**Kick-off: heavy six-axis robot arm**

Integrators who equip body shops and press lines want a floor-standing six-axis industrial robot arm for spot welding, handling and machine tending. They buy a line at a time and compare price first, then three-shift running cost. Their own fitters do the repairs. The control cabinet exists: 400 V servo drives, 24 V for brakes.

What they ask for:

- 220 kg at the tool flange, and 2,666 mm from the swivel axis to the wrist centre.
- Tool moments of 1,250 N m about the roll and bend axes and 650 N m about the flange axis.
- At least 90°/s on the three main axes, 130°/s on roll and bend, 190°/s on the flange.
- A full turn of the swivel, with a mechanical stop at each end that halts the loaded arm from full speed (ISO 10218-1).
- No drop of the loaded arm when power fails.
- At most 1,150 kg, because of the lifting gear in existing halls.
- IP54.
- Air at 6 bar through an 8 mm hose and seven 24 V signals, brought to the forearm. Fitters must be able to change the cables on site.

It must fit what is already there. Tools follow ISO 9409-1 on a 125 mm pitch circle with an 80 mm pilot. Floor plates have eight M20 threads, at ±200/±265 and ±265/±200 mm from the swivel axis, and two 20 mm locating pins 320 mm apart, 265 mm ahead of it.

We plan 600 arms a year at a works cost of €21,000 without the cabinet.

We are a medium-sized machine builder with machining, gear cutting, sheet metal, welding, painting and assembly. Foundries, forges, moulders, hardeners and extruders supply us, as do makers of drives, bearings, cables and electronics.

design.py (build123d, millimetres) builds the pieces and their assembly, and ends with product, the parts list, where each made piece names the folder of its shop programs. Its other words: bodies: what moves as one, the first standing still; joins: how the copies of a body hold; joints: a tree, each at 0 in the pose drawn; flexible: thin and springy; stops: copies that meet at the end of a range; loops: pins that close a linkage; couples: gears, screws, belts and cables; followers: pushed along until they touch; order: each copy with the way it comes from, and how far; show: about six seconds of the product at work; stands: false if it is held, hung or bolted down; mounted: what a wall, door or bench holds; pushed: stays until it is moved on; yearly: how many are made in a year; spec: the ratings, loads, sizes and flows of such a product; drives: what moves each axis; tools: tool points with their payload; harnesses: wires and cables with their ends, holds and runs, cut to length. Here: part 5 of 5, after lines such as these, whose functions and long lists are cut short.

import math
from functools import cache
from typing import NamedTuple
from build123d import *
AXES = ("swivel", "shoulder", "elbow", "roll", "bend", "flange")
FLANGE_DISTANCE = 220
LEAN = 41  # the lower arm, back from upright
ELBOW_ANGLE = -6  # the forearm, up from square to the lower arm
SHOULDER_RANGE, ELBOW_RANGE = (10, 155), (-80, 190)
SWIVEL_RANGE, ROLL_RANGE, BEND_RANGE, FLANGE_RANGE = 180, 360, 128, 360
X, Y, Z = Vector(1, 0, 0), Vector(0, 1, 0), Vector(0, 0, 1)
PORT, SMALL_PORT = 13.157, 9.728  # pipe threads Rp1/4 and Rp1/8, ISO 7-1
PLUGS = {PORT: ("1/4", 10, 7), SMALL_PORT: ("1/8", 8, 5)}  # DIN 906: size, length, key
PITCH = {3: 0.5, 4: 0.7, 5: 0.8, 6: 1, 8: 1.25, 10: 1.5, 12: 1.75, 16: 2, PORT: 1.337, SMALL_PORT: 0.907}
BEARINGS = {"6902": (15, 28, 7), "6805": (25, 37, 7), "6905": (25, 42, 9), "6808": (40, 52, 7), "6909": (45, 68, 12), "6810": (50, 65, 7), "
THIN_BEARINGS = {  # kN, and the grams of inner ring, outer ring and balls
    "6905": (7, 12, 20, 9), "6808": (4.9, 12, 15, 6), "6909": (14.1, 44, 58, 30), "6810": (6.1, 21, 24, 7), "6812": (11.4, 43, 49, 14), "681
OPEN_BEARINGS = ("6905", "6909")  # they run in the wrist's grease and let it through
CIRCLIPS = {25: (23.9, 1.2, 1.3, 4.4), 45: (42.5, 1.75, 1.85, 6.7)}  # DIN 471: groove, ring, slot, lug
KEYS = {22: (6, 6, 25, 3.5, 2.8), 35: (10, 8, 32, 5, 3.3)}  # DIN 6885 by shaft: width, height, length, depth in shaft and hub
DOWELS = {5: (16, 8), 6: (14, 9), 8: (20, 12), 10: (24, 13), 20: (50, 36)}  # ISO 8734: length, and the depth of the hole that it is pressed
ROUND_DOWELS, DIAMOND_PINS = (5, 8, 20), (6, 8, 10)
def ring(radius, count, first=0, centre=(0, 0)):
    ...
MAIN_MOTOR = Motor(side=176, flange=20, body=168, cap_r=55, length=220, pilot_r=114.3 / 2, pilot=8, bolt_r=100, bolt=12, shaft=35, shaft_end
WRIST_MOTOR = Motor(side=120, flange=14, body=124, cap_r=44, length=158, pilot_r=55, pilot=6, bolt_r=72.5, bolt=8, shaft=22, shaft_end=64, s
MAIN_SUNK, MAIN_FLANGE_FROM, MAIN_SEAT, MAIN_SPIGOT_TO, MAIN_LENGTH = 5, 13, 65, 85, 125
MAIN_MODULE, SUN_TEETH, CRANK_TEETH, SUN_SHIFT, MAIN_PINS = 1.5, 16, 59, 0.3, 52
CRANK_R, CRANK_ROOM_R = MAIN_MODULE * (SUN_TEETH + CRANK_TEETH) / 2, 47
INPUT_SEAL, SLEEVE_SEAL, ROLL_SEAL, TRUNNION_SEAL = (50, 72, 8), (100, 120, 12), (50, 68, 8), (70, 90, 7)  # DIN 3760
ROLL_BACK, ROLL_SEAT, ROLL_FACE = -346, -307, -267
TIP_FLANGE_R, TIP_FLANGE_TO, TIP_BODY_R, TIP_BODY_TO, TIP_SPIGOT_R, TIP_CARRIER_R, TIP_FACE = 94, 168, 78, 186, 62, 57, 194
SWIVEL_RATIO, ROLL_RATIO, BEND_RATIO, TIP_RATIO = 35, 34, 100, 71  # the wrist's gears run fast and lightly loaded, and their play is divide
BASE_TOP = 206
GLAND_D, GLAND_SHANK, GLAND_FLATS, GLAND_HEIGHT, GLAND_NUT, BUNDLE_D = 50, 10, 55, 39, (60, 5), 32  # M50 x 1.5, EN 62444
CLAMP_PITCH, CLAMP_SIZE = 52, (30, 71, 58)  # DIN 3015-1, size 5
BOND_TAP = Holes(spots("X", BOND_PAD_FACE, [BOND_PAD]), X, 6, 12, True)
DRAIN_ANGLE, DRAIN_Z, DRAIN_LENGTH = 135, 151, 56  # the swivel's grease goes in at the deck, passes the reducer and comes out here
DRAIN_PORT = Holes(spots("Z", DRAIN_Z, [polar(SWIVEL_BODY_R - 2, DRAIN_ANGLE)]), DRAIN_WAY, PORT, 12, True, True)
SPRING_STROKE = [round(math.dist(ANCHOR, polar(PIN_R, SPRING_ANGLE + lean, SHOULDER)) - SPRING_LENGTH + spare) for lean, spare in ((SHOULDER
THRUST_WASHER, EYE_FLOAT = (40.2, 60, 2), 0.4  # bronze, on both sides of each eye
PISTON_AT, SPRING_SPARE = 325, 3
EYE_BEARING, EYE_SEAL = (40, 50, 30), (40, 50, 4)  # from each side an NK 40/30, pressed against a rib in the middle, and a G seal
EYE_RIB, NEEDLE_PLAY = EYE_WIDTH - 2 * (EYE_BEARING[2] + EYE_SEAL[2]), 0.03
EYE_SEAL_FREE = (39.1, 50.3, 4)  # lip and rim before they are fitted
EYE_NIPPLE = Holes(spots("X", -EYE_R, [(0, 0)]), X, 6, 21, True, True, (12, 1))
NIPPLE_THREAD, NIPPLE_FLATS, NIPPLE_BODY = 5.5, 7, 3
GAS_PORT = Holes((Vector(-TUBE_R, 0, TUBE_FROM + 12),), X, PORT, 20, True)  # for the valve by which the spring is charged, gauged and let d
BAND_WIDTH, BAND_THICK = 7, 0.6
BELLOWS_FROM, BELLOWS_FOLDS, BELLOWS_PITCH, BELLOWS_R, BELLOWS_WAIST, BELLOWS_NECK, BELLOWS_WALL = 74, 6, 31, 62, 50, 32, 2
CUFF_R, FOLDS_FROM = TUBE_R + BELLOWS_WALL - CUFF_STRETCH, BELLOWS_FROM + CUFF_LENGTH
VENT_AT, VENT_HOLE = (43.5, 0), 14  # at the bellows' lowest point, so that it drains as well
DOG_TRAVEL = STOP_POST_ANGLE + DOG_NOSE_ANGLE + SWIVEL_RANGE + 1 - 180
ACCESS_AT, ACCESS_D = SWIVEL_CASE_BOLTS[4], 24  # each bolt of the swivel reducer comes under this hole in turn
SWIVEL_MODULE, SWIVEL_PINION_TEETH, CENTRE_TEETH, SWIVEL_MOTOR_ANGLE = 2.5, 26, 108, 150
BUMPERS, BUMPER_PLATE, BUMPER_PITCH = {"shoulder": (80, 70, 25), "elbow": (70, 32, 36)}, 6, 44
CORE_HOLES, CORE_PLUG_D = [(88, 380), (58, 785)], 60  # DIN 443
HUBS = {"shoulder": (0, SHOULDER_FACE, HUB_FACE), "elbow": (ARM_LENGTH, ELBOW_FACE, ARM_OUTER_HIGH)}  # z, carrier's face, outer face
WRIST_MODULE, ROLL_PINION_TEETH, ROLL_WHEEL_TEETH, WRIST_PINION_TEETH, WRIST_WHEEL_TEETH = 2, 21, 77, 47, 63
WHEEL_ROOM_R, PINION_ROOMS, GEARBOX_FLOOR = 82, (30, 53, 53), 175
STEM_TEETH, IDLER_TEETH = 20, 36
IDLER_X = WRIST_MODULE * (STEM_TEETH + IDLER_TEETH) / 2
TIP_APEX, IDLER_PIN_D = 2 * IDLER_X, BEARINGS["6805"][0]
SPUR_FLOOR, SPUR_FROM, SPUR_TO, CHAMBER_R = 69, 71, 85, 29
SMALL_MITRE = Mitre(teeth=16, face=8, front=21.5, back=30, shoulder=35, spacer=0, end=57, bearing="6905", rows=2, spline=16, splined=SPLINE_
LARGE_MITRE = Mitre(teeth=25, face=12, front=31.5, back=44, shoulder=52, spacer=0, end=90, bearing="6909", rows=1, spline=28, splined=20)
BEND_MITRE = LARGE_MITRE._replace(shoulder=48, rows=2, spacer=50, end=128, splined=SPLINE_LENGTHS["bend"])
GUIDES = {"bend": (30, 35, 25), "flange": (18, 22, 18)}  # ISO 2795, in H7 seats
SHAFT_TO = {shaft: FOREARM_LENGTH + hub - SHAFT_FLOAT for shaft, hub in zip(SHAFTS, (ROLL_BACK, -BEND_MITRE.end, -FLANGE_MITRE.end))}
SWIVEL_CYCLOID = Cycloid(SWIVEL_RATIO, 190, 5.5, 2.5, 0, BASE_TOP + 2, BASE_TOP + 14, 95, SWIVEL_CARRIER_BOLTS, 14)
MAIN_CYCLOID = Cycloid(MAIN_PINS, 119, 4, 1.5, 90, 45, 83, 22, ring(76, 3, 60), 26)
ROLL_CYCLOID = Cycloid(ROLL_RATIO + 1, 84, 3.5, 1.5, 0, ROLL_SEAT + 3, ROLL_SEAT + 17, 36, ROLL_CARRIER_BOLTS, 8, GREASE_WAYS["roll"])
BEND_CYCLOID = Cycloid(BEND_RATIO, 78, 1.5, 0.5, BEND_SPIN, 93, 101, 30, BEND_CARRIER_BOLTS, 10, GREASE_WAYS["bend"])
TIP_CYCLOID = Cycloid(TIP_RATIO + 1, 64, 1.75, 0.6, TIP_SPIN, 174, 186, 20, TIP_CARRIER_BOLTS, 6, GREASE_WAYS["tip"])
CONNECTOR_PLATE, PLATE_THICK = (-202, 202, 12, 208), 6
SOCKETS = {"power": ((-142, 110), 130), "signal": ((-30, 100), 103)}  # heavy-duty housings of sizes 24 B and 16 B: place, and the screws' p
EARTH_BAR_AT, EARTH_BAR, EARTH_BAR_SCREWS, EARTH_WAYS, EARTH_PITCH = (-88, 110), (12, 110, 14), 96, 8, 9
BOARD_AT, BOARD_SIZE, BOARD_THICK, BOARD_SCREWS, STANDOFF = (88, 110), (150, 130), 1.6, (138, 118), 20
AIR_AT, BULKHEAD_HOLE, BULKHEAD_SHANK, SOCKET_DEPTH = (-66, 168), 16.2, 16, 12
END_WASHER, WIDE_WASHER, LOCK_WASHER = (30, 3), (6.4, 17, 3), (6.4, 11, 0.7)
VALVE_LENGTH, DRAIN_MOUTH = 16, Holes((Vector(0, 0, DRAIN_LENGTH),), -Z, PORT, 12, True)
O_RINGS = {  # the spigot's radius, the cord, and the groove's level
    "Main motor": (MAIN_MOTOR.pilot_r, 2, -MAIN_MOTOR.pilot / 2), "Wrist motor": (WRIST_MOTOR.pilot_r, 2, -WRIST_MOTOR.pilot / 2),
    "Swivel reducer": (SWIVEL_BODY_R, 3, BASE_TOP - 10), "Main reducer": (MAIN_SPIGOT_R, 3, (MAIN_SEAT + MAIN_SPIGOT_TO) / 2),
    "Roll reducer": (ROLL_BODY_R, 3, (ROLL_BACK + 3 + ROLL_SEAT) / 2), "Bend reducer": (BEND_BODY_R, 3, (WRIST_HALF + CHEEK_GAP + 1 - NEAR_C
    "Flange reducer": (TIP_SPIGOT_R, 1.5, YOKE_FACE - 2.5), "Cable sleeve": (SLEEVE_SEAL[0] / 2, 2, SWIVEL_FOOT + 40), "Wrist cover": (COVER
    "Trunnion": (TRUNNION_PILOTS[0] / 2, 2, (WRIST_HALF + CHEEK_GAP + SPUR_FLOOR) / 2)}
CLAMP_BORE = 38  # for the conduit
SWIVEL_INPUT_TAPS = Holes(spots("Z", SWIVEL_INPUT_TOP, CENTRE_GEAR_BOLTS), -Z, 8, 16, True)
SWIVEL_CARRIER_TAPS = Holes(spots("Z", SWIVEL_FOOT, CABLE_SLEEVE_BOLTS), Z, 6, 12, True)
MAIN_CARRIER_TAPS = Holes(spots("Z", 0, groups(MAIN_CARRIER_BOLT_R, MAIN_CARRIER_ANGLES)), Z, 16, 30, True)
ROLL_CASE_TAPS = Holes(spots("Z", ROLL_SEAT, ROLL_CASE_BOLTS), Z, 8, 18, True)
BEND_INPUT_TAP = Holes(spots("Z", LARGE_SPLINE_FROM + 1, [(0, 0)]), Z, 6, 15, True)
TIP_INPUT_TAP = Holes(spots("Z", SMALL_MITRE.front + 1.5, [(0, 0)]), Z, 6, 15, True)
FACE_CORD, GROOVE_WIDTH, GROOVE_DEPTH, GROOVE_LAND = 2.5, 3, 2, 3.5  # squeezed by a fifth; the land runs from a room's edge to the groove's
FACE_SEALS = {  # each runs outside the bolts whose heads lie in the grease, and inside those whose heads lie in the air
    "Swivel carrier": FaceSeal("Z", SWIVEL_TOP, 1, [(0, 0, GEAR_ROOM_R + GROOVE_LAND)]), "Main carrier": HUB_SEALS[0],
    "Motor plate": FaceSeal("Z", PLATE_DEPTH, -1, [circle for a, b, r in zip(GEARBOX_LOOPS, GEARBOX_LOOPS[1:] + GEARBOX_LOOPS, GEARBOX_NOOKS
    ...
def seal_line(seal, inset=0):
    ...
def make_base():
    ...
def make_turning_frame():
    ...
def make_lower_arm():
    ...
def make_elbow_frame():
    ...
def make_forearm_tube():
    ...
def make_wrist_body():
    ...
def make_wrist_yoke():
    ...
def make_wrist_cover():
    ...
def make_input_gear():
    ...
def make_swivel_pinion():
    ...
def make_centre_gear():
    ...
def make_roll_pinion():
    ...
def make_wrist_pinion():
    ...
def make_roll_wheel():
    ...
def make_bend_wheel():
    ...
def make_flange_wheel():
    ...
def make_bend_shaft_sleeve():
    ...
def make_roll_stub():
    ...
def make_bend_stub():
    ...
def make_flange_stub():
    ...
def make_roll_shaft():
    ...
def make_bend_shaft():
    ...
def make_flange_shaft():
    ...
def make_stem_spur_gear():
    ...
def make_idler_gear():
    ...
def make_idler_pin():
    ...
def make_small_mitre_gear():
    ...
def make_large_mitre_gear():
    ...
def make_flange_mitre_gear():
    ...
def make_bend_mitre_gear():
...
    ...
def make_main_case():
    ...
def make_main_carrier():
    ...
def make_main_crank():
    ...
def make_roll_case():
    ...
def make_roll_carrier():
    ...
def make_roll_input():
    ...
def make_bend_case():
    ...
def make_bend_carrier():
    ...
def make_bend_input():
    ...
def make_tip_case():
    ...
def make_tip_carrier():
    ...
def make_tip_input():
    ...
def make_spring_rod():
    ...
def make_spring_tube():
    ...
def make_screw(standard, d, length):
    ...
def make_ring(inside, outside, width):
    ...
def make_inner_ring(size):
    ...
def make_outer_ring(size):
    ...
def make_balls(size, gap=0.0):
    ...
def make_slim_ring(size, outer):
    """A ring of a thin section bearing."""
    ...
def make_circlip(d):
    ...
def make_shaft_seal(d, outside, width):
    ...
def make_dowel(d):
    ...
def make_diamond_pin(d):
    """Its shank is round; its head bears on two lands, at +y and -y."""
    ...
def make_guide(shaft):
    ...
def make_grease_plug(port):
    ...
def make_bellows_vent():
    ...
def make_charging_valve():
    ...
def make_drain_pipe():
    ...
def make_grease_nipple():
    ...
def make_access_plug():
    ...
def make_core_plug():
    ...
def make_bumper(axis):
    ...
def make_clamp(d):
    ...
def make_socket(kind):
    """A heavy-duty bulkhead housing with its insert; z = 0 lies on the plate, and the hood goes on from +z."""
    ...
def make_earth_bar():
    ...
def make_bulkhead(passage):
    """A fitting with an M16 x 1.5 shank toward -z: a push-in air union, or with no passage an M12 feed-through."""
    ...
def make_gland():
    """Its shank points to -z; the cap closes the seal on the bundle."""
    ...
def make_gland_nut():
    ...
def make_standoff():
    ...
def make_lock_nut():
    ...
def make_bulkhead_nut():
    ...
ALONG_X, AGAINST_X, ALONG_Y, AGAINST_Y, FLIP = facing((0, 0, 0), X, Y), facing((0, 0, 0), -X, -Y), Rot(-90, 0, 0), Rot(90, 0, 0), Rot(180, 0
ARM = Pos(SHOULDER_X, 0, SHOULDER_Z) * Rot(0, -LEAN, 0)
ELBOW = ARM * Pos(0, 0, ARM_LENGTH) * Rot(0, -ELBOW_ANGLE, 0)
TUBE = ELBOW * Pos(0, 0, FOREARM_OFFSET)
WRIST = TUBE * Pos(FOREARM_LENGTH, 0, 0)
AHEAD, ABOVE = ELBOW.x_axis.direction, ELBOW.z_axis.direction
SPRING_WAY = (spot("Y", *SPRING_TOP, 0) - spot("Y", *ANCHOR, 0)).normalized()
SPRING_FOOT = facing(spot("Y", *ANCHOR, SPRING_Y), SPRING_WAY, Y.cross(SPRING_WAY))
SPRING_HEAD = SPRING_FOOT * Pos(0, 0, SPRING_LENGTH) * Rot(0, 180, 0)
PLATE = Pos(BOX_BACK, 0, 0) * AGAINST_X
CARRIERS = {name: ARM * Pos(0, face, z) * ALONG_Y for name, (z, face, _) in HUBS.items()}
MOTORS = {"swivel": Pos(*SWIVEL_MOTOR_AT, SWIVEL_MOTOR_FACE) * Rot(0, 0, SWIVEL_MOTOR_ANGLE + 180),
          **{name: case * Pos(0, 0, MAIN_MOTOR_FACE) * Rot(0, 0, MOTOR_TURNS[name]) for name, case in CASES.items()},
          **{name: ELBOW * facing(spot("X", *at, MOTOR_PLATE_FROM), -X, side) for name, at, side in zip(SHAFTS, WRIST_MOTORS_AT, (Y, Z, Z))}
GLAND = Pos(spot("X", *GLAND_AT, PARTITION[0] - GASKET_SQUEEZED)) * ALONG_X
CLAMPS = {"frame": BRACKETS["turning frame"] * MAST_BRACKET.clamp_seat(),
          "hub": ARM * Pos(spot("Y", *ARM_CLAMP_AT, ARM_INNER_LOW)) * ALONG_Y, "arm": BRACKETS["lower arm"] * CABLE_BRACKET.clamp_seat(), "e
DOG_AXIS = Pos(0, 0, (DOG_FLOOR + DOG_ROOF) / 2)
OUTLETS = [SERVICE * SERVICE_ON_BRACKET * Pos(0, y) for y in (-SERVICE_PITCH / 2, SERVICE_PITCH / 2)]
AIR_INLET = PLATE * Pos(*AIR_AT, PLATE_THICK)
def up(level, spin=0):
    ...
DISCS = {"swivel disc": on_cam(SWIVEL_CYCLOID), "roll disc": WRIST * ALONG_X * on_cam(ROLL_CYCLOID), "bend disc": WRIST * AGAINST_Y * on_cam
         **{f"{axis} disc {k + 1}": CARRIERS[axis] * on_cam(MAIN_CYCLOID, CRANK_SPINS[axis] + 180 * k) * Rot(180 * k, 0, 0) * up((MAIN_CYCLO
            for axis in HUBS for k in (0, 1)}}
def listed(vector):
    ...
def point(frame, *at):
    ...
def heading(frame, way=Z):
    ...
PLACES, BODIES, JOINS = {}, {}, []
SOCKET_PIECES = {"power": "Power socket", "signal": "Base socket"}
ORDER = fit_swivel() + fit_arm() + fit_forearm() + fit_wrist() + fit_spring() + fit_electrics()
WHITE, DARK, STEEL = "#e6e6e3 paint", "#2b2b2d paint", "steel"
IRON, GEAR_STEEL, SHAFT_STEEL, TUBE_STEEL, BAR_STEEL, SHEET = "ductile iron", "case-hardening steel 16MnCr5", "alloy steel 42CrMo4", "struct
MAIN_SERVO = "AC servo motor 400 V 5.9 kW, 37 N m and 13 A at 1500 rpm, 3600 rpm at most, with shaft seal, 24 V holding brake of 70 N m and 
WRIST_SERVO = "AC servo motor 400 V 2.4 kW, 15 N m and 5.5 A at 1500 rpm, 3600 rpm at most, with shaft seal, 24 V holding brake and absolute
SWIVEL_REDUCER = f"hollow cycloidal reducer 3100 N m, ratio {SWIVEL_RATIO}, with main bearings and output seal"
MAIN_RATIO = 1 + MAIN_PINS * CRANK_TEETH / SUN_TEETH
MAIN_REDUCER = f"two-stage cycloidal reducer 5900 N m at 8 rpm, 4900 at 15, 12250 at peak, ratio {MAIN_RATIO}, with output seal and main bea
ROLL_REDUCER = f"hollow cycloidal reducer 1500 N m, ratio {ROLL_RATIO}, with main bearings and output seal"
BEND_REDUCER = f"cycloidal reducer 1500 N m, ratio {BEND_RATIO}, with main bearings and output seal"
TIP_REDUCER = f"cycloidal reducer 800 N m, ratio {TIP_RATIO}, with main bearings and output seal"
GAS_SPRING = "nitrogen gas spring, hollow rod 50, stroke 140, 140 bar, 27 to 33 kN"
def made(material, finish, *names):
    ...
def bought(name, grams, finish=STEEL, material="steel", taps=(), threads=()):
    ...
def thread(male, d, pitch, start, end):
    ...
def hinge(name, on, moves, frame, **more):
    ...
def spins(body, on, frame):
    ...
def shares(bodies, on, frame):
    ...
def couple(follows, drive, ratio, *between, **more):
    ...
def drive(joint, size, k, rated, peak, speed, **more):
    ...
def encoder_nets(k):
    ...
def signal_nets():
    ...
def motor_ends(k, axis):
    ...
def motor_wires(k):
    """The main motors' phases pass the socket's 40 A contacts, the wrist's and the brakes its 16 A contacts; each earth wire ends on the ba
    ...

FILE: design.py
def screened(start, end, nets, d, first=1, amps=0.15):
    """Twisted pairs under a screen, whose drain wire has a contact of its own."""
    colours = "brown white green yellow pink grey red blue black violet orange turquoise tan lime navy".split()
    return {"kind": f"{len(nets)}x0.2 screened robot cable, twisted pairs and drain wire", "d": d, "from": start, "to": end,
            "cores": [[net, str(first + pin), str(1 + pin), colours[pin], 0 if net == "SCREEN" else amps] for pin, net in enumerate(nets)]}


def socket_end(kind, pins, amps, offset=0):
    (u, v), _ = SOCKETS[kind]
    return {"on": "Connector plate-1", "drawn": f"{SOCKET_PIECES[kind]}-1", "by": f"heavy-duty {pins}", "amps": amps, "at": point(PLATE, u, v + offset, PLATE_THICK - SOCKET_DEPTH), "out": listed(X), "keyed": "coding pins"}


def held(name, place):
    return {"by": name, "at": point(place, 0, 0, CLAMP_SIZE[2] / 2), "along": heading(place, X)}


def sleeved(*via, cover="sleeve"):
    """No single wire but the bond's lies open: a closed sleeve covers it, or along the arm a corrugated conduit."""
    return {"via": list(via), "cover": cover}


CONDUIT = "conduit 29"
LEADS = [("frame", 340, 360), ("frame", 210, 275), ("elbow", 300, 300), ("elbow", 315, 330), ("elbow", 360, 325), ("elbow", 245, 225)]  # by axis: clamp, to the motor, to the encoder
HARNESS = {
    "name": "Arm harness", "after": "Bulkhead nut-2",
    "ends": {
        "power": socket_end("power", 10, 40, -27), "light power": socket_end("power", 24, 16, 27), "signal": socket_end("signal", 40, 10),
        "earth": {"on": "Earth bar-1", "by": "ferrule", "pitch": EARTH_PITCH, "at": point(PLATE, *EARTH_BAR_AT, -EARTH_BAR[2]), "out": listed(X), "row": listed(Z)},
        "bond": {"on": "Screw M6x10-1", "by": "ring M6", "at": listed(BOND_TAP.spots[0]), "out": listed(-Y), "row": listed(-X)},
        "air in": {"on": "Air union-2", "by": "fitting", "at": point(AIR_INLET, 0, 0, -BULKHEAD_SHANK), "out": listed(X)},
        "air out": {"on": "Air union-1", "by": "fitting", "at": point(OUTLETS[0], 0, 0, -BULKHEAD_SHANK), "out": listed(-AHEAD)},
        "tool": {"on": "Signal feed-through-1", "by": "M12 8", "at": point(OUTLETS[1], 0, 0, -BULKHEAD_SHANK), "out": listed(-AHEAD), "keyed": "marked sleeve"},
        **{f"board{k}": {"board": "Battery board-1", "ref": f"J{k}", "keyed": f"numbered sleeve {k}"} for k in range(1, 8)},
        **{name: end for k, axis in enumerate(AXES, 1) for name, end in motor_ends(k, axis).items()}},
    "holds": {
        "box": {"at": point(GLAND, 0, 0, -45), "along": listed(X)},
        "base": {"by": "Cable gland-1", "at": point(GLAND, 0, 0, GLAND_HEIGHT - 11), "along": listed(X)},  # the bundle is potted round and tight here
        **{name: held(f"Large cable clamp-{k}", place) for k, (name, place) in enumerate(CLAMPS.items(), 1)}},
    "runs": [
        sleeved("power", 295, "box"), sleeved("light power", 315, "box"), sleeved("earth", 250, "box"),
        ["signal", 225, "box"], ["signal", 225, "board7"], ["box", 205, "bond"], ["air in", 265, "box"],
        *[[f"board{k}", length, "box"] for k, length in enumerate((215, 205, 200, 195, 190, 190), 1)],
        sleeved("box", 74, "base", 925, [-100, 0, 52], [-25, 0, 80], [0, 0, 140], [0, 0, 230], [0, 0, 330], [10, 50, 520], "frame"),
        sleeved("frame", 1100, [-20, 220, 860], [-80, 90, 800], "hub", 535, point(ARM, 165, 20, 380), "arm", cover=CONDUIT),
        sleeved("arm", 1380, point(ARM, -200, 300, 690), point(ELBOW, -350, 320, -110), "elbow", cover=CONDUIT),
        *[sleeved(hold, length, f"motor{k}") for k, (hold, length, _) in enumerate(LEADS, 1)],
        *[[hold, length, f"encoder{k}"] for k, (hold, _, length) in enumerate(LEADS, 1)],
        ["elbow", 470, "air out"], ["elbow", 430, "tool"]],
    "wires": [*[wire for k in range(1, 7) for wire in motor_wires(k)], ["PE", "power.10", "earth.7", "6 mm2 flex green-yellow"], ["PE", "earth.8", "bond.1", "6 mm2 flex green-yellow"]],
    "cables": [screened("signal", "board7", signal_nets(), 7.8, amps=0.7), *[screened(f"board{k}", f"encoder{k}", encoder_nets(k), 5.8) for k in range(1, 7)],
               screened("signal", "tool", [*[f"TOOL{k}" for k in range(1, 8)], "SCREEN"], 6.2, 21, 0.5),
               {"kind": "black PU hose 8x6", "d": 8, "from": "air in", "to": "air out"}]}


if __name__ == "__main__":
    assembly = Compound(children=[
        PLACES["Base"][0] * make_base(),  # Base-1
        PLACES["Swivel reducer case"][0] * make_swivel_case(),  # Swivel reducer case-1
        PLACES["Swivel reducer carrier"][0] * make_swivel_carrier(),  # Swivel reducer carrier-1
        PLACES["Swivel reducer input"][0] * make_swivel_input(),  # Swivel reducer input-1
        PLACES["Swivel reducer disc"][0] * make_disc(SWIVEL_CYCLOID),  # Swivel reducer disc-1
        PLACES["Swivel reducer O-ring"][0] * make_o_ring("Swivel reducer"),  # Swivel reducer O-ring-1
        PLACES["Centre gear"][0] * make_centre_gear(),  # Centre gear-1
        PLACES["Turning frame"][0] * make_turning_frame(),  # Turning frame-1
        PLACES["Swivel carrier O-ring"][0] * make_face_ring("Swivel carrier"),  # Swivel carrier O-ring-1
        PLACES["Access plug"][0] * make_access_plug(),  # Access plug-1
        PLACES["Sleeve seal"][0] * make_shaft_seal(*SLEEVE_SEAL),  # Sleeve seal-1
        PLACES["Cable sleeve"][0] * make_cable_sleeve(),  # Cable sleeve-1
        PLACES["Cable sleeve O-ring"][0] * make_o_ring("Cable sleeve"),  # Cable sleeve O-ring-1
        *PLACES["Inner ring 6805"] * make_inner_ring("6805"),  # Inner ring 6805
        *PLACES["Outer ring 6805"] * make_outer_ring("6805"),  # Outer ring 6805
        *PLACES["Main motor"] * make_motor(MAIN_MOTOR),  # Main motor
        *PLACES["Main rotor"] * make_rotor(MAIN_MOTOR),  # Main rotor
        *PLACES["Main brake"] * make_brake(MAIN_MOTOR),  # Main brake
        *PLACES["Main encoder"] * make_encoder(MAIN_MOTOR),  # Main encoder
        *PLACES["Main motor balls"] * make_motor_balls(MAIN_MOTOR),  # Main motor balls
        *PLACES["Main motor O-ring"] * make_o_ring("Main motor"),  # Main motor O-ring
        *PLACES["Main key"] * make_key(MAIN_MOTOR.shaft),  # Main key
        PLACES["Swivel pinion"][0] * make_swivel_pinion(),  # Swivel pinion-1
        *PLACES["Grease plug"] * make_grease_plug(PORT),  # Grease plug
        PLACES["Flange plug"][0] * make_grease_plug(PORT),  # Flange plug-1
        PLACES["Small grease plug"][0] * make_grease_plug(SMALL_PORT),  # Small grease plug-1
        *PLACES["Bumper"] * make_bumper("shoulder"),  # Bumper
        *PLACES["Elbow bumper"] * make_bumper("elbow"),  # Elbow bumper
        PLACES["Drain pipe"][0] * make_drain_pipe(),  # Drain pipe-1
        PLACES["Stop block"][0] * make_stop_block(),  # Stop block-1
        PLACES["Stop dog"][0] * make_stop_dog(),  # Stop dog-1
        *PLACES["Crush tube"] * make_crush_tube(),  # Crush tube
        PLACES["Dog rail"][0] * make_dog_rail(),  # Dog rail-1
        *PLACES["Dowel 20x50"] * make_dowel(20),  # Dowel 20x50
        *PLACES["Main reducer case"] * make_main_case(),  # Main reducer case
        *PLACES["Main reducer carrier"] * make_main_carrier(),  # Main reducer carrier
        *PLACES["Main reducer crank"] * make_main_crank(),  # Main reducer crank
        *PLACES["Main reducer disc"] * make_disc(MAIN_CYCLOID),  # Main reducer disc
        *PLACES["Main reducer O-ring"] * make_o_ring("Main reducer"),  # Main reducer O-ring
        PLACES["Lower arm"][0] * make_lower_arm(),  # Lower arm-1
        *PLACES["Main carrier O-ring"] * make_face_ring("Main carrier"),  # Main carrier O-ring
        *PLACES["Hub cover"] * make_hub_cover(),  # Hub cover
        *PLACES["Core plug"] * make_core_plug(),  # Core plug
        *PLACES["Input seal"] * make_shaft_seal(*INPUT_SEAL),  # Input seal
        *PLACES["Input gear"] * make_input_gear(),  # Input gear
        PLACES["Elbow frame"][0] * make_elbow_frame(),  # Elbow frame-1
        PLACES["Forearm tube"][0] * make_forearm_tube(),  # Forearm tube-1
        PLACES["Forearm O-ring"][0] * make_face_ring("Forearm"),  # Forearm O-ring-1
        *PLACES["Inner ring 6812"] * make_slim_ring("6812", outer=False),  # Inner ring 6812
        *PLACES["Outer ring 6812"] * make_slim_ring("6812", outer=True),  # Outer ring 6812
        *PLACES["Balls 6812"] * make_balls("6812"),  # Balls 6812
        PLACES["Roll wheel"][0] * make_roll_wheel(),  # Roll wheel-1
        *PLACES["Inner ring 6810"] * make_slim_ring("6810", outer=False),  # Inner ring 6810
        *PLACES["Outer ring 6810"] * make_slim_ring("6810", outer=True),  # Outer ring 6810
        *PLACES["Balls 6810"] * make_balls("6810"),  # Balls 6810
        PLACES["Inner ring 6808"][0] * make_slim_ring("6808", outer=False),  # Inner ring 6808-1
        PLACES["Outer ring 6808"][0] * make_slim_ring("6808", outer=True),  # Outer ring 6808-1
        PLACES["Balls 6808"][0] * make_balls("6808"),  # Balls 6808-1
        PLACES["Inner ring 6814"][0] * make_slim_ring("6814", outer=False),  # Inner ring 6814-1
        PLACES["Outer ring 6814"][0] * make_slim_ring("6814", outer=True),  # Outer ring 6814-1
        PLACES["Balls 6814"][0] * make_balls("6814"),  # Balls 6814-1
        *PLACES["Inner ring 6905"] * make_slim_ring("6905", outer=False),  # Inner ring 6905
        *PLACES["Outer ring 6905"] * make_slim_ring("6905", outer=True),  # Outer ring 6905
        *PLACES["Balls 6905"] * make_balls("6905"),  # Balls 6905
        *PLACES["Inner ring 6909"] * make_slim_ring("6909", outer=False),  # Inner ring 6909
        *PLACES["Outer ring 6909"] * make_slim_ring("6909", outer=True),  # Outer ring 6909
        *PLACES["Balls 6909"] * make_balls("6909"),  # Balls 6909
        PLACES["Bend wheel"][0] * make_bend_wheel(),  # Bend wheel-1
        PLACES["Flange wheel"][0] * make_flange_wheel(),  # Flange wheel-1
        *PLACES["Dowel 8x20"] * make_dowel(8),  # Dowel 8x20
        *PLACES["Diamond pin 6x14"] * make_diamond_pin(6),  # Diamond pin 6x14
        *PLACES["Diamond pin 8x20"] * make_diamond_pin(8),  # Diamond pin 8x20
        *PLACES["Diamond pin 10x24"] * make_diamond_pin(10),  # Diamond pin 10x24
        PLACES["Motor plate"][0] * make_motor_plate(),  # Motor plate-1
        PLACES["Motor plate O-ring"][0] * make_face_ring("Motor plate"),  # Motor plate O-ring-1
        *PLACES["Pinion spacer"] * make_pinion_spacer(),  # Pinion spacer
        *PLACES["Wrist motor"] * make_motor(WRIST_MOTOR),  # Wrist motor
        *PLACES["Wrist rotor"] * make_rotor(WRIST_MOTOR),  # Wrist rotor
        *PLACES["Wrist brake"] * make_brake(WRIST_MOTOR),  # Wrist brake
        *PLACES["Wrist encoder"] * make_encoder(WRIST_MOTOR),  # Wrist encoder
        *PLACES["Wrist motor balls"] * make_motor_balls(WRIST_MOTOR),  # Wrist motor balls
        *PLACES["Wrist motor O-ring"] * make_o_ring("Wrist motor"),  # Wrist motor O-ring
        *PLACES["Wrist key"] * make_key(WRIST_MOTOR.shaft),  # Wrist key
        PLACES["Roll pinion"][0] * make_roll_pinion(),  # Roll pinion-1
        *PLACES["End washer"] * make_end_washer(),  # End washer
        *PLACES["Wrist pinion"] * make_wrist_pinion(),  # Wrist pinion
        PLACES["Box lid"][0] * make_box_lid(),  # Box lid-1
        PLACES["Roll shaft"][0] * make_roll_shaft(),  # Roll shaft-1
        *PLACES["Roll stub"] * make_roll_stub(),  # Roll stub
        *PLACES["Bend shaft"] * make_bend_shaft(),  # Bend shaft
        PLACES["Bend shaft sleeve"][0] * make_bend_shaft_sleeve(),  # Bend shaft sleeve-1
        *PLACES["Bend stub"] * make_bend_stub(),  # Bend stub
        PLACES["Flange shaft"][0] * make_flange_shaft(),  # Flange shaft-1
        *PLACES["Flange stub"] * make_flange_stub(),  # Flange stub
        PLACES["Bend shaft guide"][0] * make_guide("bend"),  # Bend shaft guide-1
        PLACES["Flange shaft guide"][0] * make_guide("flange"),  # Flange shaft guide-1
        PLACES["Roll seal"][0] * make_shaft_seal(*ROLL_SEAL),  # Roll seal-1
        PLACES["Trunnion seal"][0] * make_shaft_seal(*TRUNNION_SEAL),  # Trunnion seal-1
        PLACES["Wrist body"][0] * make_wrist_body(),  # Wrist body-1
        PLACES["Roll carrier O-ring"][0] * make_face_ring("Roll carrier"),  # Roll carrier O-ring-1
        PLACES["Bend carrier O-ring"][0] * make_face_ring("Bend carrier"),  # Bend carrier O-ring-1
        *PLACES["Small mitre gear"] * make_small_mitre_gear(),  # Small mitre gear
        *PLACES["Small shim"] * make_small_shim(),  # Small shim
        PLACES["Large shim"][0] * make_large_shim(),  # Large shim-1
        *PLACES["Circlip 25"] * make_circlip(25),  # Circlip 25
        PLACES["Bearing cartridge"][0] * make_bearing_cartridge(),  # Bearing cartridge-1
        PLACES["Bend mitre gear"][0] * make_bend_mitre_gear(),  # Bend mitre gear-1
        PLACES["Large spacer"][0] * make_large_spacer(),  # Large spacer-1
        PLACES["Circlip 45"][0] * make_circlip(45),  # Circlip 45-1
        PLACES["Flange mitre gear"][0] * make_flange_mitre_gear(),  # Flange mitre gear-1
        PLACES["Long spacer"][0] * make_long_spacer(),  # Long spacer-1
        PLACES["Roll reducer case"][0] * make_roll_case(),  # Roll reducer case-1
        PLACES["Roll reducer carrier"][0] * make_roll_carrier(),  # Roll reducer carrier-1
        PLACES["Roll reducer input"][0] * make_roll_input(),  # Roll reducer input-1
        PLACES["Roll reducer disc"][0] * make_disc(ROLL_CYCLOID),  # Roll reducer disc-1
        PLACES["Roll reducer O-ring"][0] * make_o_ring("Roll reducer"),  # Roll reducer O-ring-1
        PLACES["Wrist yoke"][0] * make_wrist_yoke(),  # Wrist yoke-1
        PLACES["Trunnion"][0] * make_trunnion(),  # Trunnion-1
        PLACES["Trunnion O-ring"][0] * make_o_ring("Trunnion"),  # Trunnion O-ring-1
        *PLACES["Stem spur gear"] * make_stem_spur_gear(),  # Stem spur gear

        *PLACES["Washer 6x17"] * make_ring(*WIDE_WASHER),  # Washer 6x17
        *PLACES["Lock nut"] * make_lock_nut(),  # Lock nut
        PLACES["Bend reducer case"][0] * make_bend_case(),  # Bend reducer case-1
        PLACES["Bend reducer carrier"][0] * make_bend_carrier(),  # Bend reducer carrier-1
        PLACES["Bend reducer input"][0] * make_bend_input(),  # Bend reducer input-1
        PLACES["Bend reducer disc"][0] * make_disc(BEND_CYCLOID),  # Bend reducer disc-1
        PLACES["Bend reducer O-ring"][0] * make_o_ring("Bend reducer"),  # Bend reducer O-ring-1
        PLACES["Large mitre gear"][0] * make_large_mitre_gear(),  # Large mitre gear-1
        PLACES["Wrist cover O-ring"][0] * make_o_ring("Wrist cover"),  # Wrist cover O-ring-1
        PLACES["Wrist cover"][0] * make_wrist_cover(),  # Wrist cover-1
        PLACES["Idler pin"][0] * make_idler_pin(),  # Idler pin-1
        PLACES["Idler gear"][0] * make_idler_gear(),  # Idler gear-1
        *PLACES["Dowel 5x16"] * make_dowel(5),  # Dowel 5x16
        PLACES["Gear cover"][0] * make_gear_cover(),  # Gear cover-1
        PLACES["Gear cover O-ring"][0] * make_face_ring("Gear cover"),  # Gear cover O-ring-1
        *PLACES["Inner ring 6902"] * make_inner_ring("6902"),  # Inner ring 6902
        *PLACES["Outer ring 6902"] * make_outer_ring("6902"),  # Outer ring 6902
        PLACES["Flange reducer case"][0] * make_tip_case(),  # Flange reducer case-1
        PLACES["Flange reducer carrier"][0] * make_tip_carrier(),  # Flange reducer carrier-1
        PLACES["Flange reducer input"][0] * make_tip_input(),  # Flange reducer input-1
        PLACES["Flange reducer disc"][0] * make_disc(TIP_CYCLOID),  # Flange reducer disc-1
        PLACES["Flange reducer O-ring"][0] * make_o_ring("Flange reducer"),  # Flange reducer O-ring-1
        PLACES["Tool flange"][0] * make_tool_flange(),  # Tool flange-1
        PLACES["Flange carrier O-ring"][0] * make_face_ring("Flange carrier"),  # Flange carrier O-ring-1
        PLACES["Gas spring rod"][0] * make_spring_rod(),  # Gas spring rod-1
        PLACES["Gas spring tube"][0] * make_spring_tube(),  # Gas spring tube-1
        PLACES["Charging valve"][0] * make_charging_valve(),  # Charging valve-1
        *PLACES["Eye bearing"] * make_ring(EYE_BEARING[0] + NEEDLE_PLAY, *EYE_BEARING[1:]),  # Eye bearing
        *PLACES["Thrust washer"] * make_ring(*THRUST_WASHER),  # Thrust washer
        PLACES["Thrust collar"][0] * make_thrust_collar(),  # Thrust collar-1
        *PLACES["Eye seal"] * make_shaft_seal(*EYE_SEAL_FREE),  # Eye seal
        PLACES["Bellows"][0] * make_bellows(),  # Bellows-1
        PLACES["Bellows band"][0] * make_ring(2 * BELLOWS_NECK - BAND_THICK, 2 * BELLOWS_NECK + BAND_THICK, BAND_WIDTH),  # Bellows band-1
        PLACES["Cuff band"][0] * make_ring(2 * CUFF_R - BAND_THICK, 2 * CUFF_R + BAND_THICK, BAND_WIDTH),  # Cuff band-1
        PLACES["Bellows vent"][0] * make_bellows_vent(),  # Bellows vent-1
        PLACES["Top pin"][0] * make_top_pin(),  # Top pin-1
        PLACES["Anchor pin"][0] * make_anchor_pin(),  # Anchor pin-1
        PLACES["Keeper plate"][0] * make_keeper_plate(),  # Keeper plate-1
        *PLACES["Grease nipple"] * make_grease_nipple(),  # Grease nipple
        *PLACES["Lock washer"] * make_ring(*LOCK_WASHER),  # Lock washer
        *PLACES["Large cable clamp"] * make_clamp(CLAMP_BORE),  # Large cable clamp
        *PLACES["Cable bracket"] * make_cable_bracket(),  # Cable bracket
        PLACES["Mast bracket"][0] * make_mast_bracket(),  # Mast bracket-1
        PLACES["Gland plate"][0] * make_gland_plate(),  # Gland plate-1
        PLACES["Gland gasket"][0] * make_gland_gasket(),  # Gland gasket-1
        PLACES["Cable gland"][0] * make_gland(),  # Cable gland-1
        PLACES["Gland nut"][0] * make_gland_nut(),  # Gland nut-1
        PLACES["Service bracket"][0] * make_service_bracket(),  # Service bracket-1
        *PLACES["Air union"] * make_bulkhead(passage=True),  # Air union
        *PLACES["Bulkhead nut"] * make_bulkhead_nut(),  # Bulkhead nut
        PLACES["Signal feed-through"][0] * make_bulkhead(passage=False),  # Signal feed-through-1
        PLACES["Connector plate"][0] * make_connector_plate(),  # Connector plate-1
        PLACES["Connector plate O-ring"][0] * make_face_ring("Connector plate"),  # Connector plate O-ring-1
        PLACES["Power socket"][0] * make_socket("power"),  # Power socket-1
        PLACES["Base socket"][0] * make_socket("signal"),  # Base socket-1
        PLACES["Earth bar"][0] * make_earth_bar(),  # Earth bar-1
        *PLACES["Standoff"] * make_standoff(),  # Standoff
        PLACES["Battery board"][0] * make_battery_board(),  # Battery board-1
        PLACES["Battery lid"][0] * make_battery_lid(),  # Battery lid-1
        PLACES["Lid gasket"][0] * make_lid_gasket(),  # Lid gasket-1
        *PLACES["Screw M3x6"] * make_screw("ISO4762", 3, 6),  # Screw M3x6
        *PLACES["Screw M4x10"] * make_screw("ISO4762", 4, 10),  # Screw M4x10
        *PLACES["Screw M5x12"] * make_screw("ISO4762", 5, 12),  # Screw M5x12
        *PLACES["Screw M5x16"] * make_screw("ISO4762", 5, 16),  # Screw M5x16
        *PLACES["Screw M5x60"] * make_screw("ISO4762", 5, 60),  # Screw M5x60
        PLACES["Screw M6x10"][0] * make_screw("ISO4762", 6, 10),  # Screw M6x10-1
        *PLACES["Screw M6x16"] * make_screw("ISO4762", 6, 16),  # Screw M6x16
        *PLACES["Screw M6x20"] * make_screw("ISO4762", 6, 20),  # Screw M6x20
        *PLACES["Screw M6x35"] * make_screw("ISO4762", 6, 35),  # Screw M6x35
        *PLACES["Screw M6x65"] * make_screw("ISO4762", 6, 65),  # Screw M6x65
        *PLACES["Screw M6x70"] * make_screw("ISO4762", 6, 70),  # Screw M6x70
        *PLACES["Screw M8x16"] * make_screw("ISO4762", 8, 16),  # Screw M8x16
        *PLACES["Screw M8x20"] * make_screw("ISO4762", 8, 20),  # Screw M8x20
        *PLACES["Screw M8x25"] * make_screw("ISO4762", 8, 25),  # Screw M8x25
        *PLACES["Screw M8x30"] * make_screw("ISO4762", 8, 30),  # Screw M8x30
        *PLACES["Screw M8x50"] * make_screw("ISO4762", 8, 50),  # Screw M8x50
        PLACES["Screw M8x55"][0] * make_screw("ISO4762", 8, 55),  # Screw M8x55-1
        *PLACES["Screw M8x90"] * make_screw("ISO4762", 8, 90),  # Screw M8x90
        *PLACES["Screw M8x110"] * make_screw("ISO4762", 8, 110),  # Screw M8x110
        *PLACES["Screw M10x60"] * make_screw("ISO4762", 10, 60),  # Screw M10x60
        *PLACES["Screw M10x80"] * make_screw("ISO4762", 10, 80),  # Screw M10x80
        *PLACES["Screw M12x35"] * make_screw("ISO4762", 12, 35),  # Screw M12x35
        *PLACES["Screw M12x40"] * make_screw("ISO4762", 12, 40),  # Screw M12x40
        *PLACES["Screw M12x45"] * make_screw("ISO4762", 12, 45),  # Screw M12x45
        *PLACES["Screw M12x60"] * make_screw("ISO4762", 12, 60),  # Screw M12x60
        PLACES["Screw M12x120"][0] * make_screw("ISO4762", 12, 120),  # Screw M12x120-1
        *PLACES["Screw M16x55"] * make_screw("ISO4762", 16, 55),  # Screw M16x55
        *PLACES["Screw M16x130"] * make_screw("ISO4762", 16, 130),  # Screw M16x130
        *PLACES["Button screw M5x10"] * make_screw("ISO7380", 5, 10),  # Button screw M5x10
        *PLACES["Button screw M5x12"] * make_screw("ISO7380", 5, 12),  # Button screw M5x12
        *PLACES["Button screw M5x20"] * make_screw("ISO7380", 5, 20),  # Button screw M5x20
    ])

product = {
    "name": "Six-axis industrial robot, 220 kg",
    "yearly": 600,
    "pieces": {
        **made(IRON, WHITE, "Base", "Turning frame", "Lower arm", "Elbow frame", "Forearm tube", "Wrist body", "Wrist yoke"),
        **made("aluminium A356", WHITE, "Wrist cover"),
        **made("aluminium 6061-T6", WHITE, "Motor plate", "Gear cover"),
        **made(GEAR_STEEL, STEEL, "Input gear", "Swivel pinion", "Centre gear", "Roll pinion", "Wrist pinion", "Roll wheel", "Bend wheel", "Flange wheel", "Stem spur gear", "Idler gear",
               "Small mitre gear", "Large mitre gear", "Flange mitre gear", "Bend mitre gear"),
        **made(GEAR_STEEL, WHITE, "Anchor pin", "Top pin"),
        **made(SHAFT_STEEL, STEEL, "Roll stub", "Bend stub", "Flange stub", "Idler pin", "Trunnion"),
        **made(SHAFT_STEEL, "blackened steel", "Tool flange"),
        **made(TUBE_STEEL, STEEL, "Roll shaft", "Bend shaft", "Flange shaft", "Long spacer", "Large spacer", "Pinion spacer"),
        **made(BAR_STEEL, STEEL, "Bearing cartridge"),
        **made("aluminium 6061-T6", "aluminium", "Cable sleeve"),
        **made(SHEET, WHITE, "Hub cover", "Battery lid", "Service bracket"),
        **made(SHEET, DARK, "Box lid"),
        **made(SHEET, "blackened steel", "End washer"),
        **made(SHEET, STEEL, "Small shim", "Large shim"),
        **made("mild steel S235", WHITE, "Keeper plate", "Cable bracket", "Mast bracket", "Gland plate", "Connector plate"),
        **made(BAR_STEEL, "blackened steel", "Stop block"),
        **made(TUBE_STEEL, "blackened steel", "Stop dog"),
        **made("rubber CR", "#2b2b2d plastic", "Bellows"),
        **made("FR4", "green plastic", "Battery board"),
        **made(TUBE_STEEL, "blackened steel", "Crush tube", "Dog rail"),
        **made(TUBE_STEEL, STEEL, "Bend shaft sleeve"),
        **made("foam", "black rubber", "Lid gasket", "Gland gasket"),
        **made(TUBE_STEEL, "blackened steel", "Thrust collar"),
        "Main motor": bought(MAIN_SERVO, 16200, DARK),
        "Main rotor": bought(MAIN_SERVO, 5400, taps=[shaft_tap(MAIN_MOTOR)]),
        "Main motor balls": bought(MAIN_SERVO, 30),
        "Main brake": bought(MAIN_SERVO, 1200),
        "Main encoder": bought(MAIN_SERVO, 900, DARK, "aluminium"),
        "Wrist motor": bought(WRIST_SERVO, 6700, DARK),
        "Wrist rotor": bought(WRIST_SERVO, 1800, taps=[shaft_tap(WRIST_MOTOR)]),
        "Wrist motor balls": bought(WRIST_SERVO, 25),
        "Wrist brake": bought(WRIST_SERVO, 600),
        "Wrist encoder": bought(WRIST_SERVO, 400, DARK, "aluminium"),
        "Swivel reducer case": bought(SWIVEL_REDUCER, 15000, DARK, taps=[DRAIN_PORT]),
        "Swivel reducer carrier": bought(SWIVEL_REDUCER, 52000, taps=[SWIVEL_CARRIER_TAPS]),
        "Swivel reducer disc": bought(SWIVEL_REDUCER, 6000),
        "Swivel reducer input": bought(SWIVEL_REDUCER, 7000, taps=[SWIVEL_INPUT_TAPS]),
        "Main reducer case": bought(MAIN_REDUCER, 17800, WHITE),
        "Main reducer carrier": bought(MAIN_REDUCER, 25500, taps=[MAIN_CARRIER_TAPS]),
        "Main reducer disc": bought(MAIN_REDUCER, 4200),
        "Main reducer crank": bought(MAIN_REDUCER, 1400),
        "Roll reducer case": bought(ROLL_REDUCER, 5200, WHITE, taps=[ROLL_CASE_TAPS]),
        "Roll reducer carrier": bought(ROLL_REDUCER, 7000),
        "Roll reducer disc": bought(ROLL_REDUCER, 1400),
        "Roll reducer input": bought(ROLL_REDUCER, 800),
        "Bend reducer case": bought(BEND_REDUCER, 5100, WHITE),
        "Bend reducer carrier": bought(BEND_REDUCER, 5100),
        "Bend reducer disc": bought(BEND_REDUCER, 700),
        "Bend reducer input": bought(BEND_REDUCER, 550, taps=[BEND_INPUT_TAP]),
        "Flange reducer case": bought(TIP_REDUCER, 4400, DARK),
        "Flange reducer carrier": bought(TIP_REDUCER, 2500, "blackened steel"),
        "Flange reducer disc": bought(TIP_REDUCER, 800),
        "Flange reducer input": bought(TIP_REDUCER, 200, taps=[TIP_INPUT_TAP]),
        "Gas spring rod": bought(GAS_SPRING, 4200, DARK, taps=[EYE_NIPPLE]),
        "Gas spring tube": bought(GAS_SPRING, 9500, DARK, taps=[EYE_NIPPLE, GAS_PORT]),
        "Charging valve": bought("nitrogen charging and bleed valve R1/4, 250 bar, with a check valve and the seat of a gauge coupling", 14, "zinc steel", threads=thread(True, PORT, PITCH[PORT], 0, -VALVE_LENGTH)),
        "Drain pipe": bought(f"extension nipple R1/4 to Rp1/4, {DRAIN_LENGTH} long, hexagon 17, with sealant on the thread", 85, "zinc steel", taps=[DRAIN_MOUTH], threads=thread(True, PORT, PITCH[PORT], 0, -10)),
        "Eye bearing": bought("needle roller bearing NK 40/30, 40 x 50 x 30, 43 kN, 88 kN static", 125),
        "Thrust washer": bought("self-lubricating bronze thrust washer {} x {} x {}".format(*THRUST_WASHER), 26, "bronze", "bronze"),
        **{f"{ring_of} ring {size}": {"bought": f"BEARING {size}"} for size in ("6805", "6902") for ring_of in ("Inner", "Outer")},
        **{f"{part} {size}": bought("thin section ball bearing {}, {} x {} x {}, {} kN, {}".format(size, *BEARINGS[size], load, "open" if size in OPEN_BEARINGS else "with two lip seals"), grams, material="bearing steel")
           for size, (load, *masses) in THIN_BEARINGS.items() for part, grams in zip(("Inner ring", "Outer ring", "Balls"), masses)},
        **{f"Circlip {d}": bought(f"shaft circlip DIN 471 {d} x {CIRCLIPS[d][1]}", grams, "blackened steel", "spring steel") | {"flexible": True} for d, grams in ((25, 1.9), (45, 7.5))},
        **{name: bought("rotary shaft seal {} x {} x {}, type A, nbr".format(*size), grams, "black rubber", "rubber")
           for name, size, grams in (("Input seal", INPUT_SEAL, 25), ("Sleeve seal", SLEEVE_SEAL, 65), ("Roll seal", ROLL_SEAL, 20), ("Trunnion seal", TRUNNION_SEAL, 28))},
        "Eye seal": bought("needle bearing's lip seal G {} x {} x {}, nbr".format(*EYE_SEAL), 4, "black rubber", "rubber"),
        **{f"{kind} O-ring": bought(f"O-ring {2 * r - 1.8 * cord:.0f} x {cord}, NBR 70", round(0.006 * r * cord ** 2, 1), "black rubber", "rubber") for kind, (r, cord, _) in O_RINGS.items()},
        **{f"{kind} O-ring": bought(f"O-ring {seal_line(seal).length / math.pi - FACE_CORD:.0f} x {FACE_CORD}, NBR 70", round(0.006 * seal_line(seal).length, 1), "black rubber", "rubber") for kind, seal in FACE_SEALS.items()},
        **{name: bought("parallel key DIN6885 A {} x {} x {}, steel C45".format(*KEYS[motor.shaft]), grams) for name, motor, grams in (("Main key", MAIN_MOTOR, 19), ("Wrist key", WRIST_MOTOR, 7))},
        **{name: {"bought": "ISO4762 " + name.split()[-1]} for name in PLACES if name.startswith("Screw")},
        **{name: {"bought": "ISO7380 " + name.split()[-1], "finish": "zinc steel"} for name in PLACES if name.startswith("Button screw")},
        **{f"Dowel {d}x{length}": bought(f"dowel pin ISO 8734 {d} m6 x {length}, hardened", round(0.0062 * d ** 2 * length, 1)) for d, (length, _) in DOWELS.items() if d in ROUND_DOWELS},
        **{f"Diamond pin {d}x{length}": bought(f"diamond dowel pin {d} x {length}, shank m6, head g6, hardened and ground", round(0.0054 * d ** 2 * length, 1)) for d, (length, _) in DOWELS.items() if d in DIAMOND_PINS},
        **{f"{shaft.title()} shaft guide": bought("oiled sintered bronze bush ISO 2795 {} x {} x {}".format(*GUIDES[shaft]), grams, "bronze", "sintered bronze") for shaft, grams in (("bend", 43), ("flange", 15))},
        "Washer 6x17": bought("heavy washer DIN 7349 6.4 x 17 x 3", 4.6),
        "Lock washer": bought("serrated lock washer DIN 6798 A 6.4, for the earth lug", 0.4, "zinc steel"),
        **{name: bought("taper screw plug DIN906 R{0}, steel, hexagon socket {2}, with sealant on the thread".format(*PLUGS[port]), grams, finish, threads=thread(True, port, PITCH[port], 0, -PLUGS[port][1]))
           for name, port, grams, finish in (("Grease plug", PORT, 7, "zinc steel"), ("Flange plug", PORT, 7, "blackened steel"), ("Small grease plug", SMALL_PORT, 3.5, "zinc steel"))},
        "Grease nipple": bought("grease nipple M6, DIN 71412 A, straight", 3.1, "zinc steel", threads=thread(True, 6, PITCH[6], 0, -NIPPLE_THREAD)),
        "Access plug": bought(f"ribbed push-in plug for a {ACCESS_D} mm hole", 3, "#e6e6e3 plastic", "TPE"),
        **{name: bought(f"open-end boot band clamp {BAND_WIDTH} x {BAND_THICK} for {2 * r:.0f} mm, stainless", grams, "blackened steel", "stainless steel") | {"flexible": True}
           for name, r, grams in (("Bellows band", BELLOWS_NECK, 7), ("Cuff band", CUFF_R, 10))},
        "Bellows vent": bought(f"snap-in breather for bellows, {VENT_HOLE} mm hole, with a filter gauze of 0.1 mm", 0.6, "#2b2b2d plastic", "PA6"),
        "Lock nut": {"bought": "ISO7040 M6"},
        "Core plug": bought(f"core plug DIN 443 {CORE_PLUG_D}, steel", 45, WHITE),
        **{name: bought("polyurethane stop buffer {} x {} x {}, 95 Shore A, bonded to a steel plate".format(*BUMPERS[axis]), grams, "#2b2b2d plastic", "polyurethane")
           for name, axis, grams in (("Bumper", "shoulder", 380), ("Elbow bumper", "elbow", 175))},
        "Large cable clamp": bought(f"two-piece cable clamp DIN 3015, bore {CLAMP_BORE}, polyamide", 50, "#2b2b2d plastic", "PA6"),
        "Cable gland": bought(f"cable gland M{GLAND_D} x 1.5 for 27 to 35 mm, IP68, with its O-ring, brass", 230, "nickel", "brass", threads=thread(True, GLAND_D, 1.5, 0, -GLAND_SHANK)),
        "Gland nut": bought(f"lock nut M{GLAND_D} x 1.5, brass", 48, "nickel", "brass", threads=thread(False, GLAND_D, 1.5, 0, GLAND_NUT[1])),
        "Power socket": bought("heavy-duty modular bulkhead socket size 24 B, IP65 with its flange gasket, with leading PE: three modules of 3 crimp contacts 690 V 40 A, three of 8 contacts 400 V 16 A", 380, "grey paint", "aluminium"),
        "Base socket": bought("heavy-duty bulkhead socket size 16 B, IP65 with its flange gasket, 40 crimp contacts 250 V 10 A and PE", 210, "grey paint", "aluminium"),
        "Earth bar": bought(f"earth terminal bar, {EARTH_WAYS} ways to 10 mm2, brass", 130, "brass", "brass"),
        "Air union": bought("push-in bulkhead union for 8 mm hose, M16 x 1.5, with sealing ring", 30, "nickel", "brass", threads=thread(True, 16, 1.5, 0, -BULKHEAD_SHANK)),
        "Signal feed-through": bought("M12 panel feed-through, 8 pins, M16 x 1.5", 30, "nickel", "brass", threads=thread(True, 16, 1.5, 0, -BULKHEAD_SHANK)),
        "Bulkhead nut": bought("lock nut M16 x 1.5, brass", 3, "nickel", "brass", threads=thread(False, 16, 1.5, 0, 2.8)),
        "Standoff": bought(f"hexagon standoff M3 x {STANDOFF}, male and female, brass", 4, "nickel", "brass", threads=thread(True, 3, PITCH[3], 0, -6) + thread(False, 3, PITCH[3], STANDOFF, STANDOFF - 8)),
    },
    "bodies": BODIES,
    "joins": JOINS,
    # The ranges are the controller's; the swivel's stop and the buffers of shoulder and elbow stand about a degree past them. The wrist has no hard stop
    # Shoulder and elbow each have their whole range here; the controller also keeps the sum of their angles between 10 and 280 degrees
    "joints": [
        hinge("swivel", "base", "turning frame", up(BASE_TOP), range=[-SWIVEL_RANGE, SWIVEL_RANGE]),
        hinge("shoulder", "turning frame", "lower arm", CARRIERS["shoulder"] * up(MAIN_SEAT) * FLIP, range=[a - 90 - LEAN for a in SHOULDER_RANGE]),
        hinge("elbow", "lower arm", "forearm", CARRIERS["elbow"] * up(MAIN_SEAT) * FLIP, range=[a - ELBOW_ANGLE for a in ELBOW_RANGE]),
        hinge("roll", "forearm", "wrist body", WRIST * ALONG_X * up(ROLL_SEAT), range=[-ROLL_RANGE, ROLL_RANGE]),
        hinge("bend", "wrist body", "yoke", WRIST * AGAINST_Y, range=[-BEND_RANGE, BEND_RANGE]),
        hinge("flange", "yoke", "tool flange", WRIST * ALONG_X * up(TIP_FLANGE_TO), range=[-FLANGE_RANGE, FLANGE_RANGE]),
        hinge("stop dog", "turning frame", "stop dog", DOG_AXIS, range=[-DOG_TRAVEL, DOG_TRAVEL]),
        hinge("spring swing", "turning frame", "spring rod", SPRING_FOOT * AGAINST_Y),
        # With the arm's weight it tilts the shoulder's main bearing by 8.3 kN m at most; the controller limits the swivel's acceleration by the pose, so that the sum stays under 11
        {"name": "spring stroke", "type": "slide", "on": "spring rod", "moves": "spring tube", "at": point(SPRING_FOOT, 0, 0, PISTON_AT), "axis": listed(SPRING_WAY), "range": SPRING_STROKE},
        spins("centre gear", "turning frame", up(BASE_TOP)),
        spins("swivel rotor", "turning frame", MOTORS["swivel"]),
        *[spins(f"{axis} crank {k + 1}", "lower arm", CARRIERS[axis] * Pos(*at, MAIN_SEAT) * FLIP) for axis in HUBS for k, at in enumerate(ring(CRANK_R, 3))],
        spins("shoulder rotor", "turning frame", MOTORS["shoulder"] * FLIP),
        spins("elbow rotor", "forearm", MOTORS["elbow"] * FLIP),
        spins("roll shaft", "forearm", TUBE * ALONG_X * up(GEARBOX_FLOOR)),
        spins("bend input", "wrist body", WRIST * AGAINST_Y * up(LARGE_MITRE.end)),
        spins("bend shaft", "wrist body", WRIST * ALONG_X * up(-BEND_MITRE.shoulder)),
        spins("flange input", "yoke", WRIST * ALONG_X * up(TIP_BODY_TO)),
        spins("second spur", "yoke", WRIST * ALONG_Y * Pos(TIP_APEX, 0, SPUR_FROM)),
        spins("idler", "yoke", WRIST * ALONG_Y * Pos(IDLER_X, 0, SPUR_FROM)),
        spins("cross gear", "yoke", WRIST * ALONG_Y * up(SMALL_MITRE.shoulder)),
        # The wrist is a differential: a gear's angle is the sum of the shares that the axes ahead of it give, each a hinge on the gear's axis.
        *shares(["flange shaft by bend", "flange shaft"], "wrist body", WRIST * ALONG_X * up(-SMALL_MITRE.shoulder)),
        *shares(["roll rotor"], "forearm", MOTORS["roll"] * FLIP),
        *shares(["bend rotor by roll", "bend rotor"], "forearm", MOTORS["bend"] * FLIP),
        *shares(["flange rotor by roll", "flange rotor by bend", "flange rotor"], "forearm", MOTORS["flange"] * FLIP),
        *[spins(f"{axis} disc", cam_of, DISCS[f"{axis} disc"]) for axis, cam_of in (("swivel", "centre gear"), ("roll", "roll shaft"), ("bend", "bend input"), ("flange", "flange input"))],
        *[spins(f"{axis} disc {k}", f"{axis} crank 1", DISCS[f"{axis} disc {k}"] * Pos(CRANK_R, 0) * Rot(180 * k, 0, 0)) for axis in HUBS for k in (1, 2)],
    ],
    "stops": [{"joint": "stop dog", "at": side * DOG_TRAVEL, "between": [f"Crush tube-{k}", "Turning frame-1"]} for side, k in ((-1, 1), (1, 3))],
    "followers": [{"joint": "stop dog", "between": ["Stop dog-1", "Stop block-1"], "pushed": True}],
    "loops": [
        {"between": ["spring tube", "lower arm"], "at": point(SPRING_HEAD), "axis": [0, 1, 0]},
    ],
    "couples": [
        couple("swivel disc", "swivel", SWIVEL_RATIO, "Swivel reducer disc-1", "Swivel reducer carrier-1", unit=True),
        couple("centre gear", "swivel disc", -1, "Swivel reducer input-1", "Swivel reducer disc-1", unit=True),
        couple("swivel rotor", "centre gear", -CENTRE_TEETH / SWIVEL_PINION_TEETH, "Swivel pinion-1", "Centre gear-1"),
        *[couple(f"shoulder disc {k}", "shoulder", MAIN_PINS, f"Main reducer disc-{k}", "Main reducer carrier-1", unit=True) for k in (1, 2)],
        *[couple(f"shoulder crank {k}", "shoulder disc 1", -1, f"Main reducer crank-{k}", "Main reducer disc-1", unit=True) for k in (1, 2, 3)],
        couple("shoulder rotor", "shoulder crank 1", -MAIN_RATIO / MAIN_PINS, "Input gear-1", "Main reducer crank-1"),
        *[couple(f"elbow disc {k}", "elbow", -MAIN_PINS, f"Main reducer disc-{k + 2}", "Main reducer case-2", unit=True) for k in (1, 2)],
        *[couple(f"elbow crank {k}", "elbow disc 1", -1, f"Main reducer crank-{k + 3}", "Main reducer disc-3", unit=True) for k in (1, 2, 3)],
        couple("elbow rotor", "elbow crank 1", -MAIN_RATIO / MAIN_PINS, "Input gear-2", "Main reducer crank-4"),
        couple("roll shaft", "roll", -ROLL_RATIO, "Roll reducer input-1", "Roll reducer carrier-1", unit=True),
        couple("roll disc", "roll", ROLL_CYCLOID.pins, "Roll reducer disc-1", "Roll reducer carrier-1", unit=True),
        couple("roll rotor", "roll shaft", -ROLL_WHEEL_TEETH / ROLL_PINION_TEETH, "Roll pinion-1", "Roll wheel-1"),
        couple("bend disc", "bend", -BEND_RATIO, "Bend reducer disc-1", "Bend reducer case-1", unit=True),
        couple("bend input", "bend disc", -1, "Bend reducer input-1", "Bend reducer disc-1", unit=True),
        couple("bend shaft", "bend input", 1, "Bend mitre gear-1", "Large mitre gear-1"),
        couple("bend rotor", "bend shaft", -WRIST_WHEEL_TEETH / WRIST_PINION_TEETH, "Wrist pinion-1", "Bend wheel-1"),
        couple("flange input", "flange", -TIP_RATIO, "Flange reducer input-1", "Flange reducer carrier-1", unit=True),
        couple("flange disc", "flange", TIP_CYCLOID.pins, "Flange reducer disc-1", "Flange reducer carrier-1", unit=True),
        couple("second spur", "flange input", -1, "Small mitre gear-2", "Small mitre gear-3"),
        couple("idler", "second spur", -STEM_TEETH / IDLER_TEETH, "Idler gear-1", "Stem spur gear-2"),
        couple("cross gear", "idler", -IDLER_TEETH / STEM_TEETH, "Stem spur gear-1", "Idler gear-1"),
        couple("flange shaft", "cross gear", 1, "Flange mitre gear-1", "Small mitre gear-1"),
        couple("flange rotor", "flange shaft", -WRIST_WHEEL_TEETH / WRIST_PINION_TEETH, "Wrist pinion-2", "Flange wheel-1"),
        # These four give the shares, through the meshes that they name
        couple("flange shaft by bend", "bend", -1, "Flange mitre gear-1", "Small mitre gear-1"),
        couple("flange rotor by bend", "flange shaft by bend", -WRIST_WHEEL_TEETH / WRIST_PINION_TEETH, "Wrist pinion-2", "Flange wheel-1"),
        couple("flange rotor by roll", "roll", -WRIST_WHEEL_TEETH / WRIST_PINION_TEETH, "Wrist pinion-2", "Flange wheel-1"),
        couple("bend rotor by roll", "roll", -WRIST_WHEEL_TEETH / WRIST_PINION_TEETH, "Wrist pinion-1", "Bend wheel-1"),
    ],
    # Rated is the motor's torque times the ratio at 80 % or less, within the reducer's rating; peak is the reducer's limit.
    "drives": [
        drive("swivel", "Main", 1, 3100, 7800, 120),
        drive("shoulder", "Main", 2, 5700, 12250, 105),
        drive("elbow", "Main", 3, 5700, 12250, 110),
        drive("roll", "Wrist", 1, 1422, 3500, 145),
        drive("bend", "Wrist", 2, 1422, 3500, 145, **{"with": "roll"}),
        drive("flange", "Wrist", 3, 770, 1900, 220, **{"with": "bend"}),  # its motor turns with the roll too
    ],
    "tools": [{"on": "Tool flange-1", "at": point(WRIST, FLANGE_DISTANCE, 0, 0), "payload_kg": 220}],
    "order": ORDER,

    # The drives, contactors and stop circuit stand in the controller's cabinet; its two cables end at the base's sockets.
    #   Motor rail: six servo amplifiers, 400 V three-phase. Axes 1-3 draw 13 A at rated torque and 28 A at peak (40 A contacts, 4 mm2, M23), axes 4-6 5.5 A and 14 A (16 A contacts, 1 mm2, M17).
    #   Brake rail: the cabinet's brake unit, 24 V, 1 A and one output for each axis, on two 0.5 mm2 wires to the motor's plug. Both rails and PE enter at Power socket-1.
    #   PE comes over the socket's leading contact to a bar on the connector plate, and from there to each motor and to the base casting; the rails' fuses and each motor's overload trip are in the cabinet.
    #   Encoder rail: the servo board, 5 V 0.7 A, with a data pair for each axis, from Base socket-1 over the battery board to each encoder, in twisted pairs and screened all the way.
    #   Back-up: one 3.6 V lithium cell for each encoder, 50 uA, behind a diode and 100 ohms.
    #   The stop button opens two contactors ahead of the amplifiers and drops the brake rail, so all six brakes close.
    #   For the tool, seven screened cores (24 V, 0.5 A each) and an 8 mm air hose run from the connector plate to the service bracket.
    "harnesses": [HARNESS],
    "show": [
        {"move": {"swivel": -50, "shoulder": -66, "elbow": -12, "roll": 0, "bend": -47, "flange": 0}, "seconds": 1.5},
        {"move": {"swivel": -50, "shoulder": -36, "elbow": 6, "roll": 0, "bend": -95, "flange": 90}, "seconds": 1},
        {"move": {"swivel": 70, "shoulder": -56, "elbow": 16, "roll": 180, "bend": 40, "flange": -90}, "seconds": 2},
        {"move": {"swivel": 0, "shoulder": 0, "elbow": 0, "roll": 0, "bend": 0, "flange": 0}, "seconds": 2},
    ],
    "spec": {"grams": 955000, "ip": 54, "mates": [["Tool flange-1", "PCD 125"]],
             "flows": [{"of": "air", "bar": 6, "in": point(AIR_INLET, 0, 0, 10), "out": point(OUTLETS[0], 0, 0, 10), "bore": 6}]},
    "stands": False,
    "mounted": ["Base-1"],  # by the user's eight M20 floor bolts
}
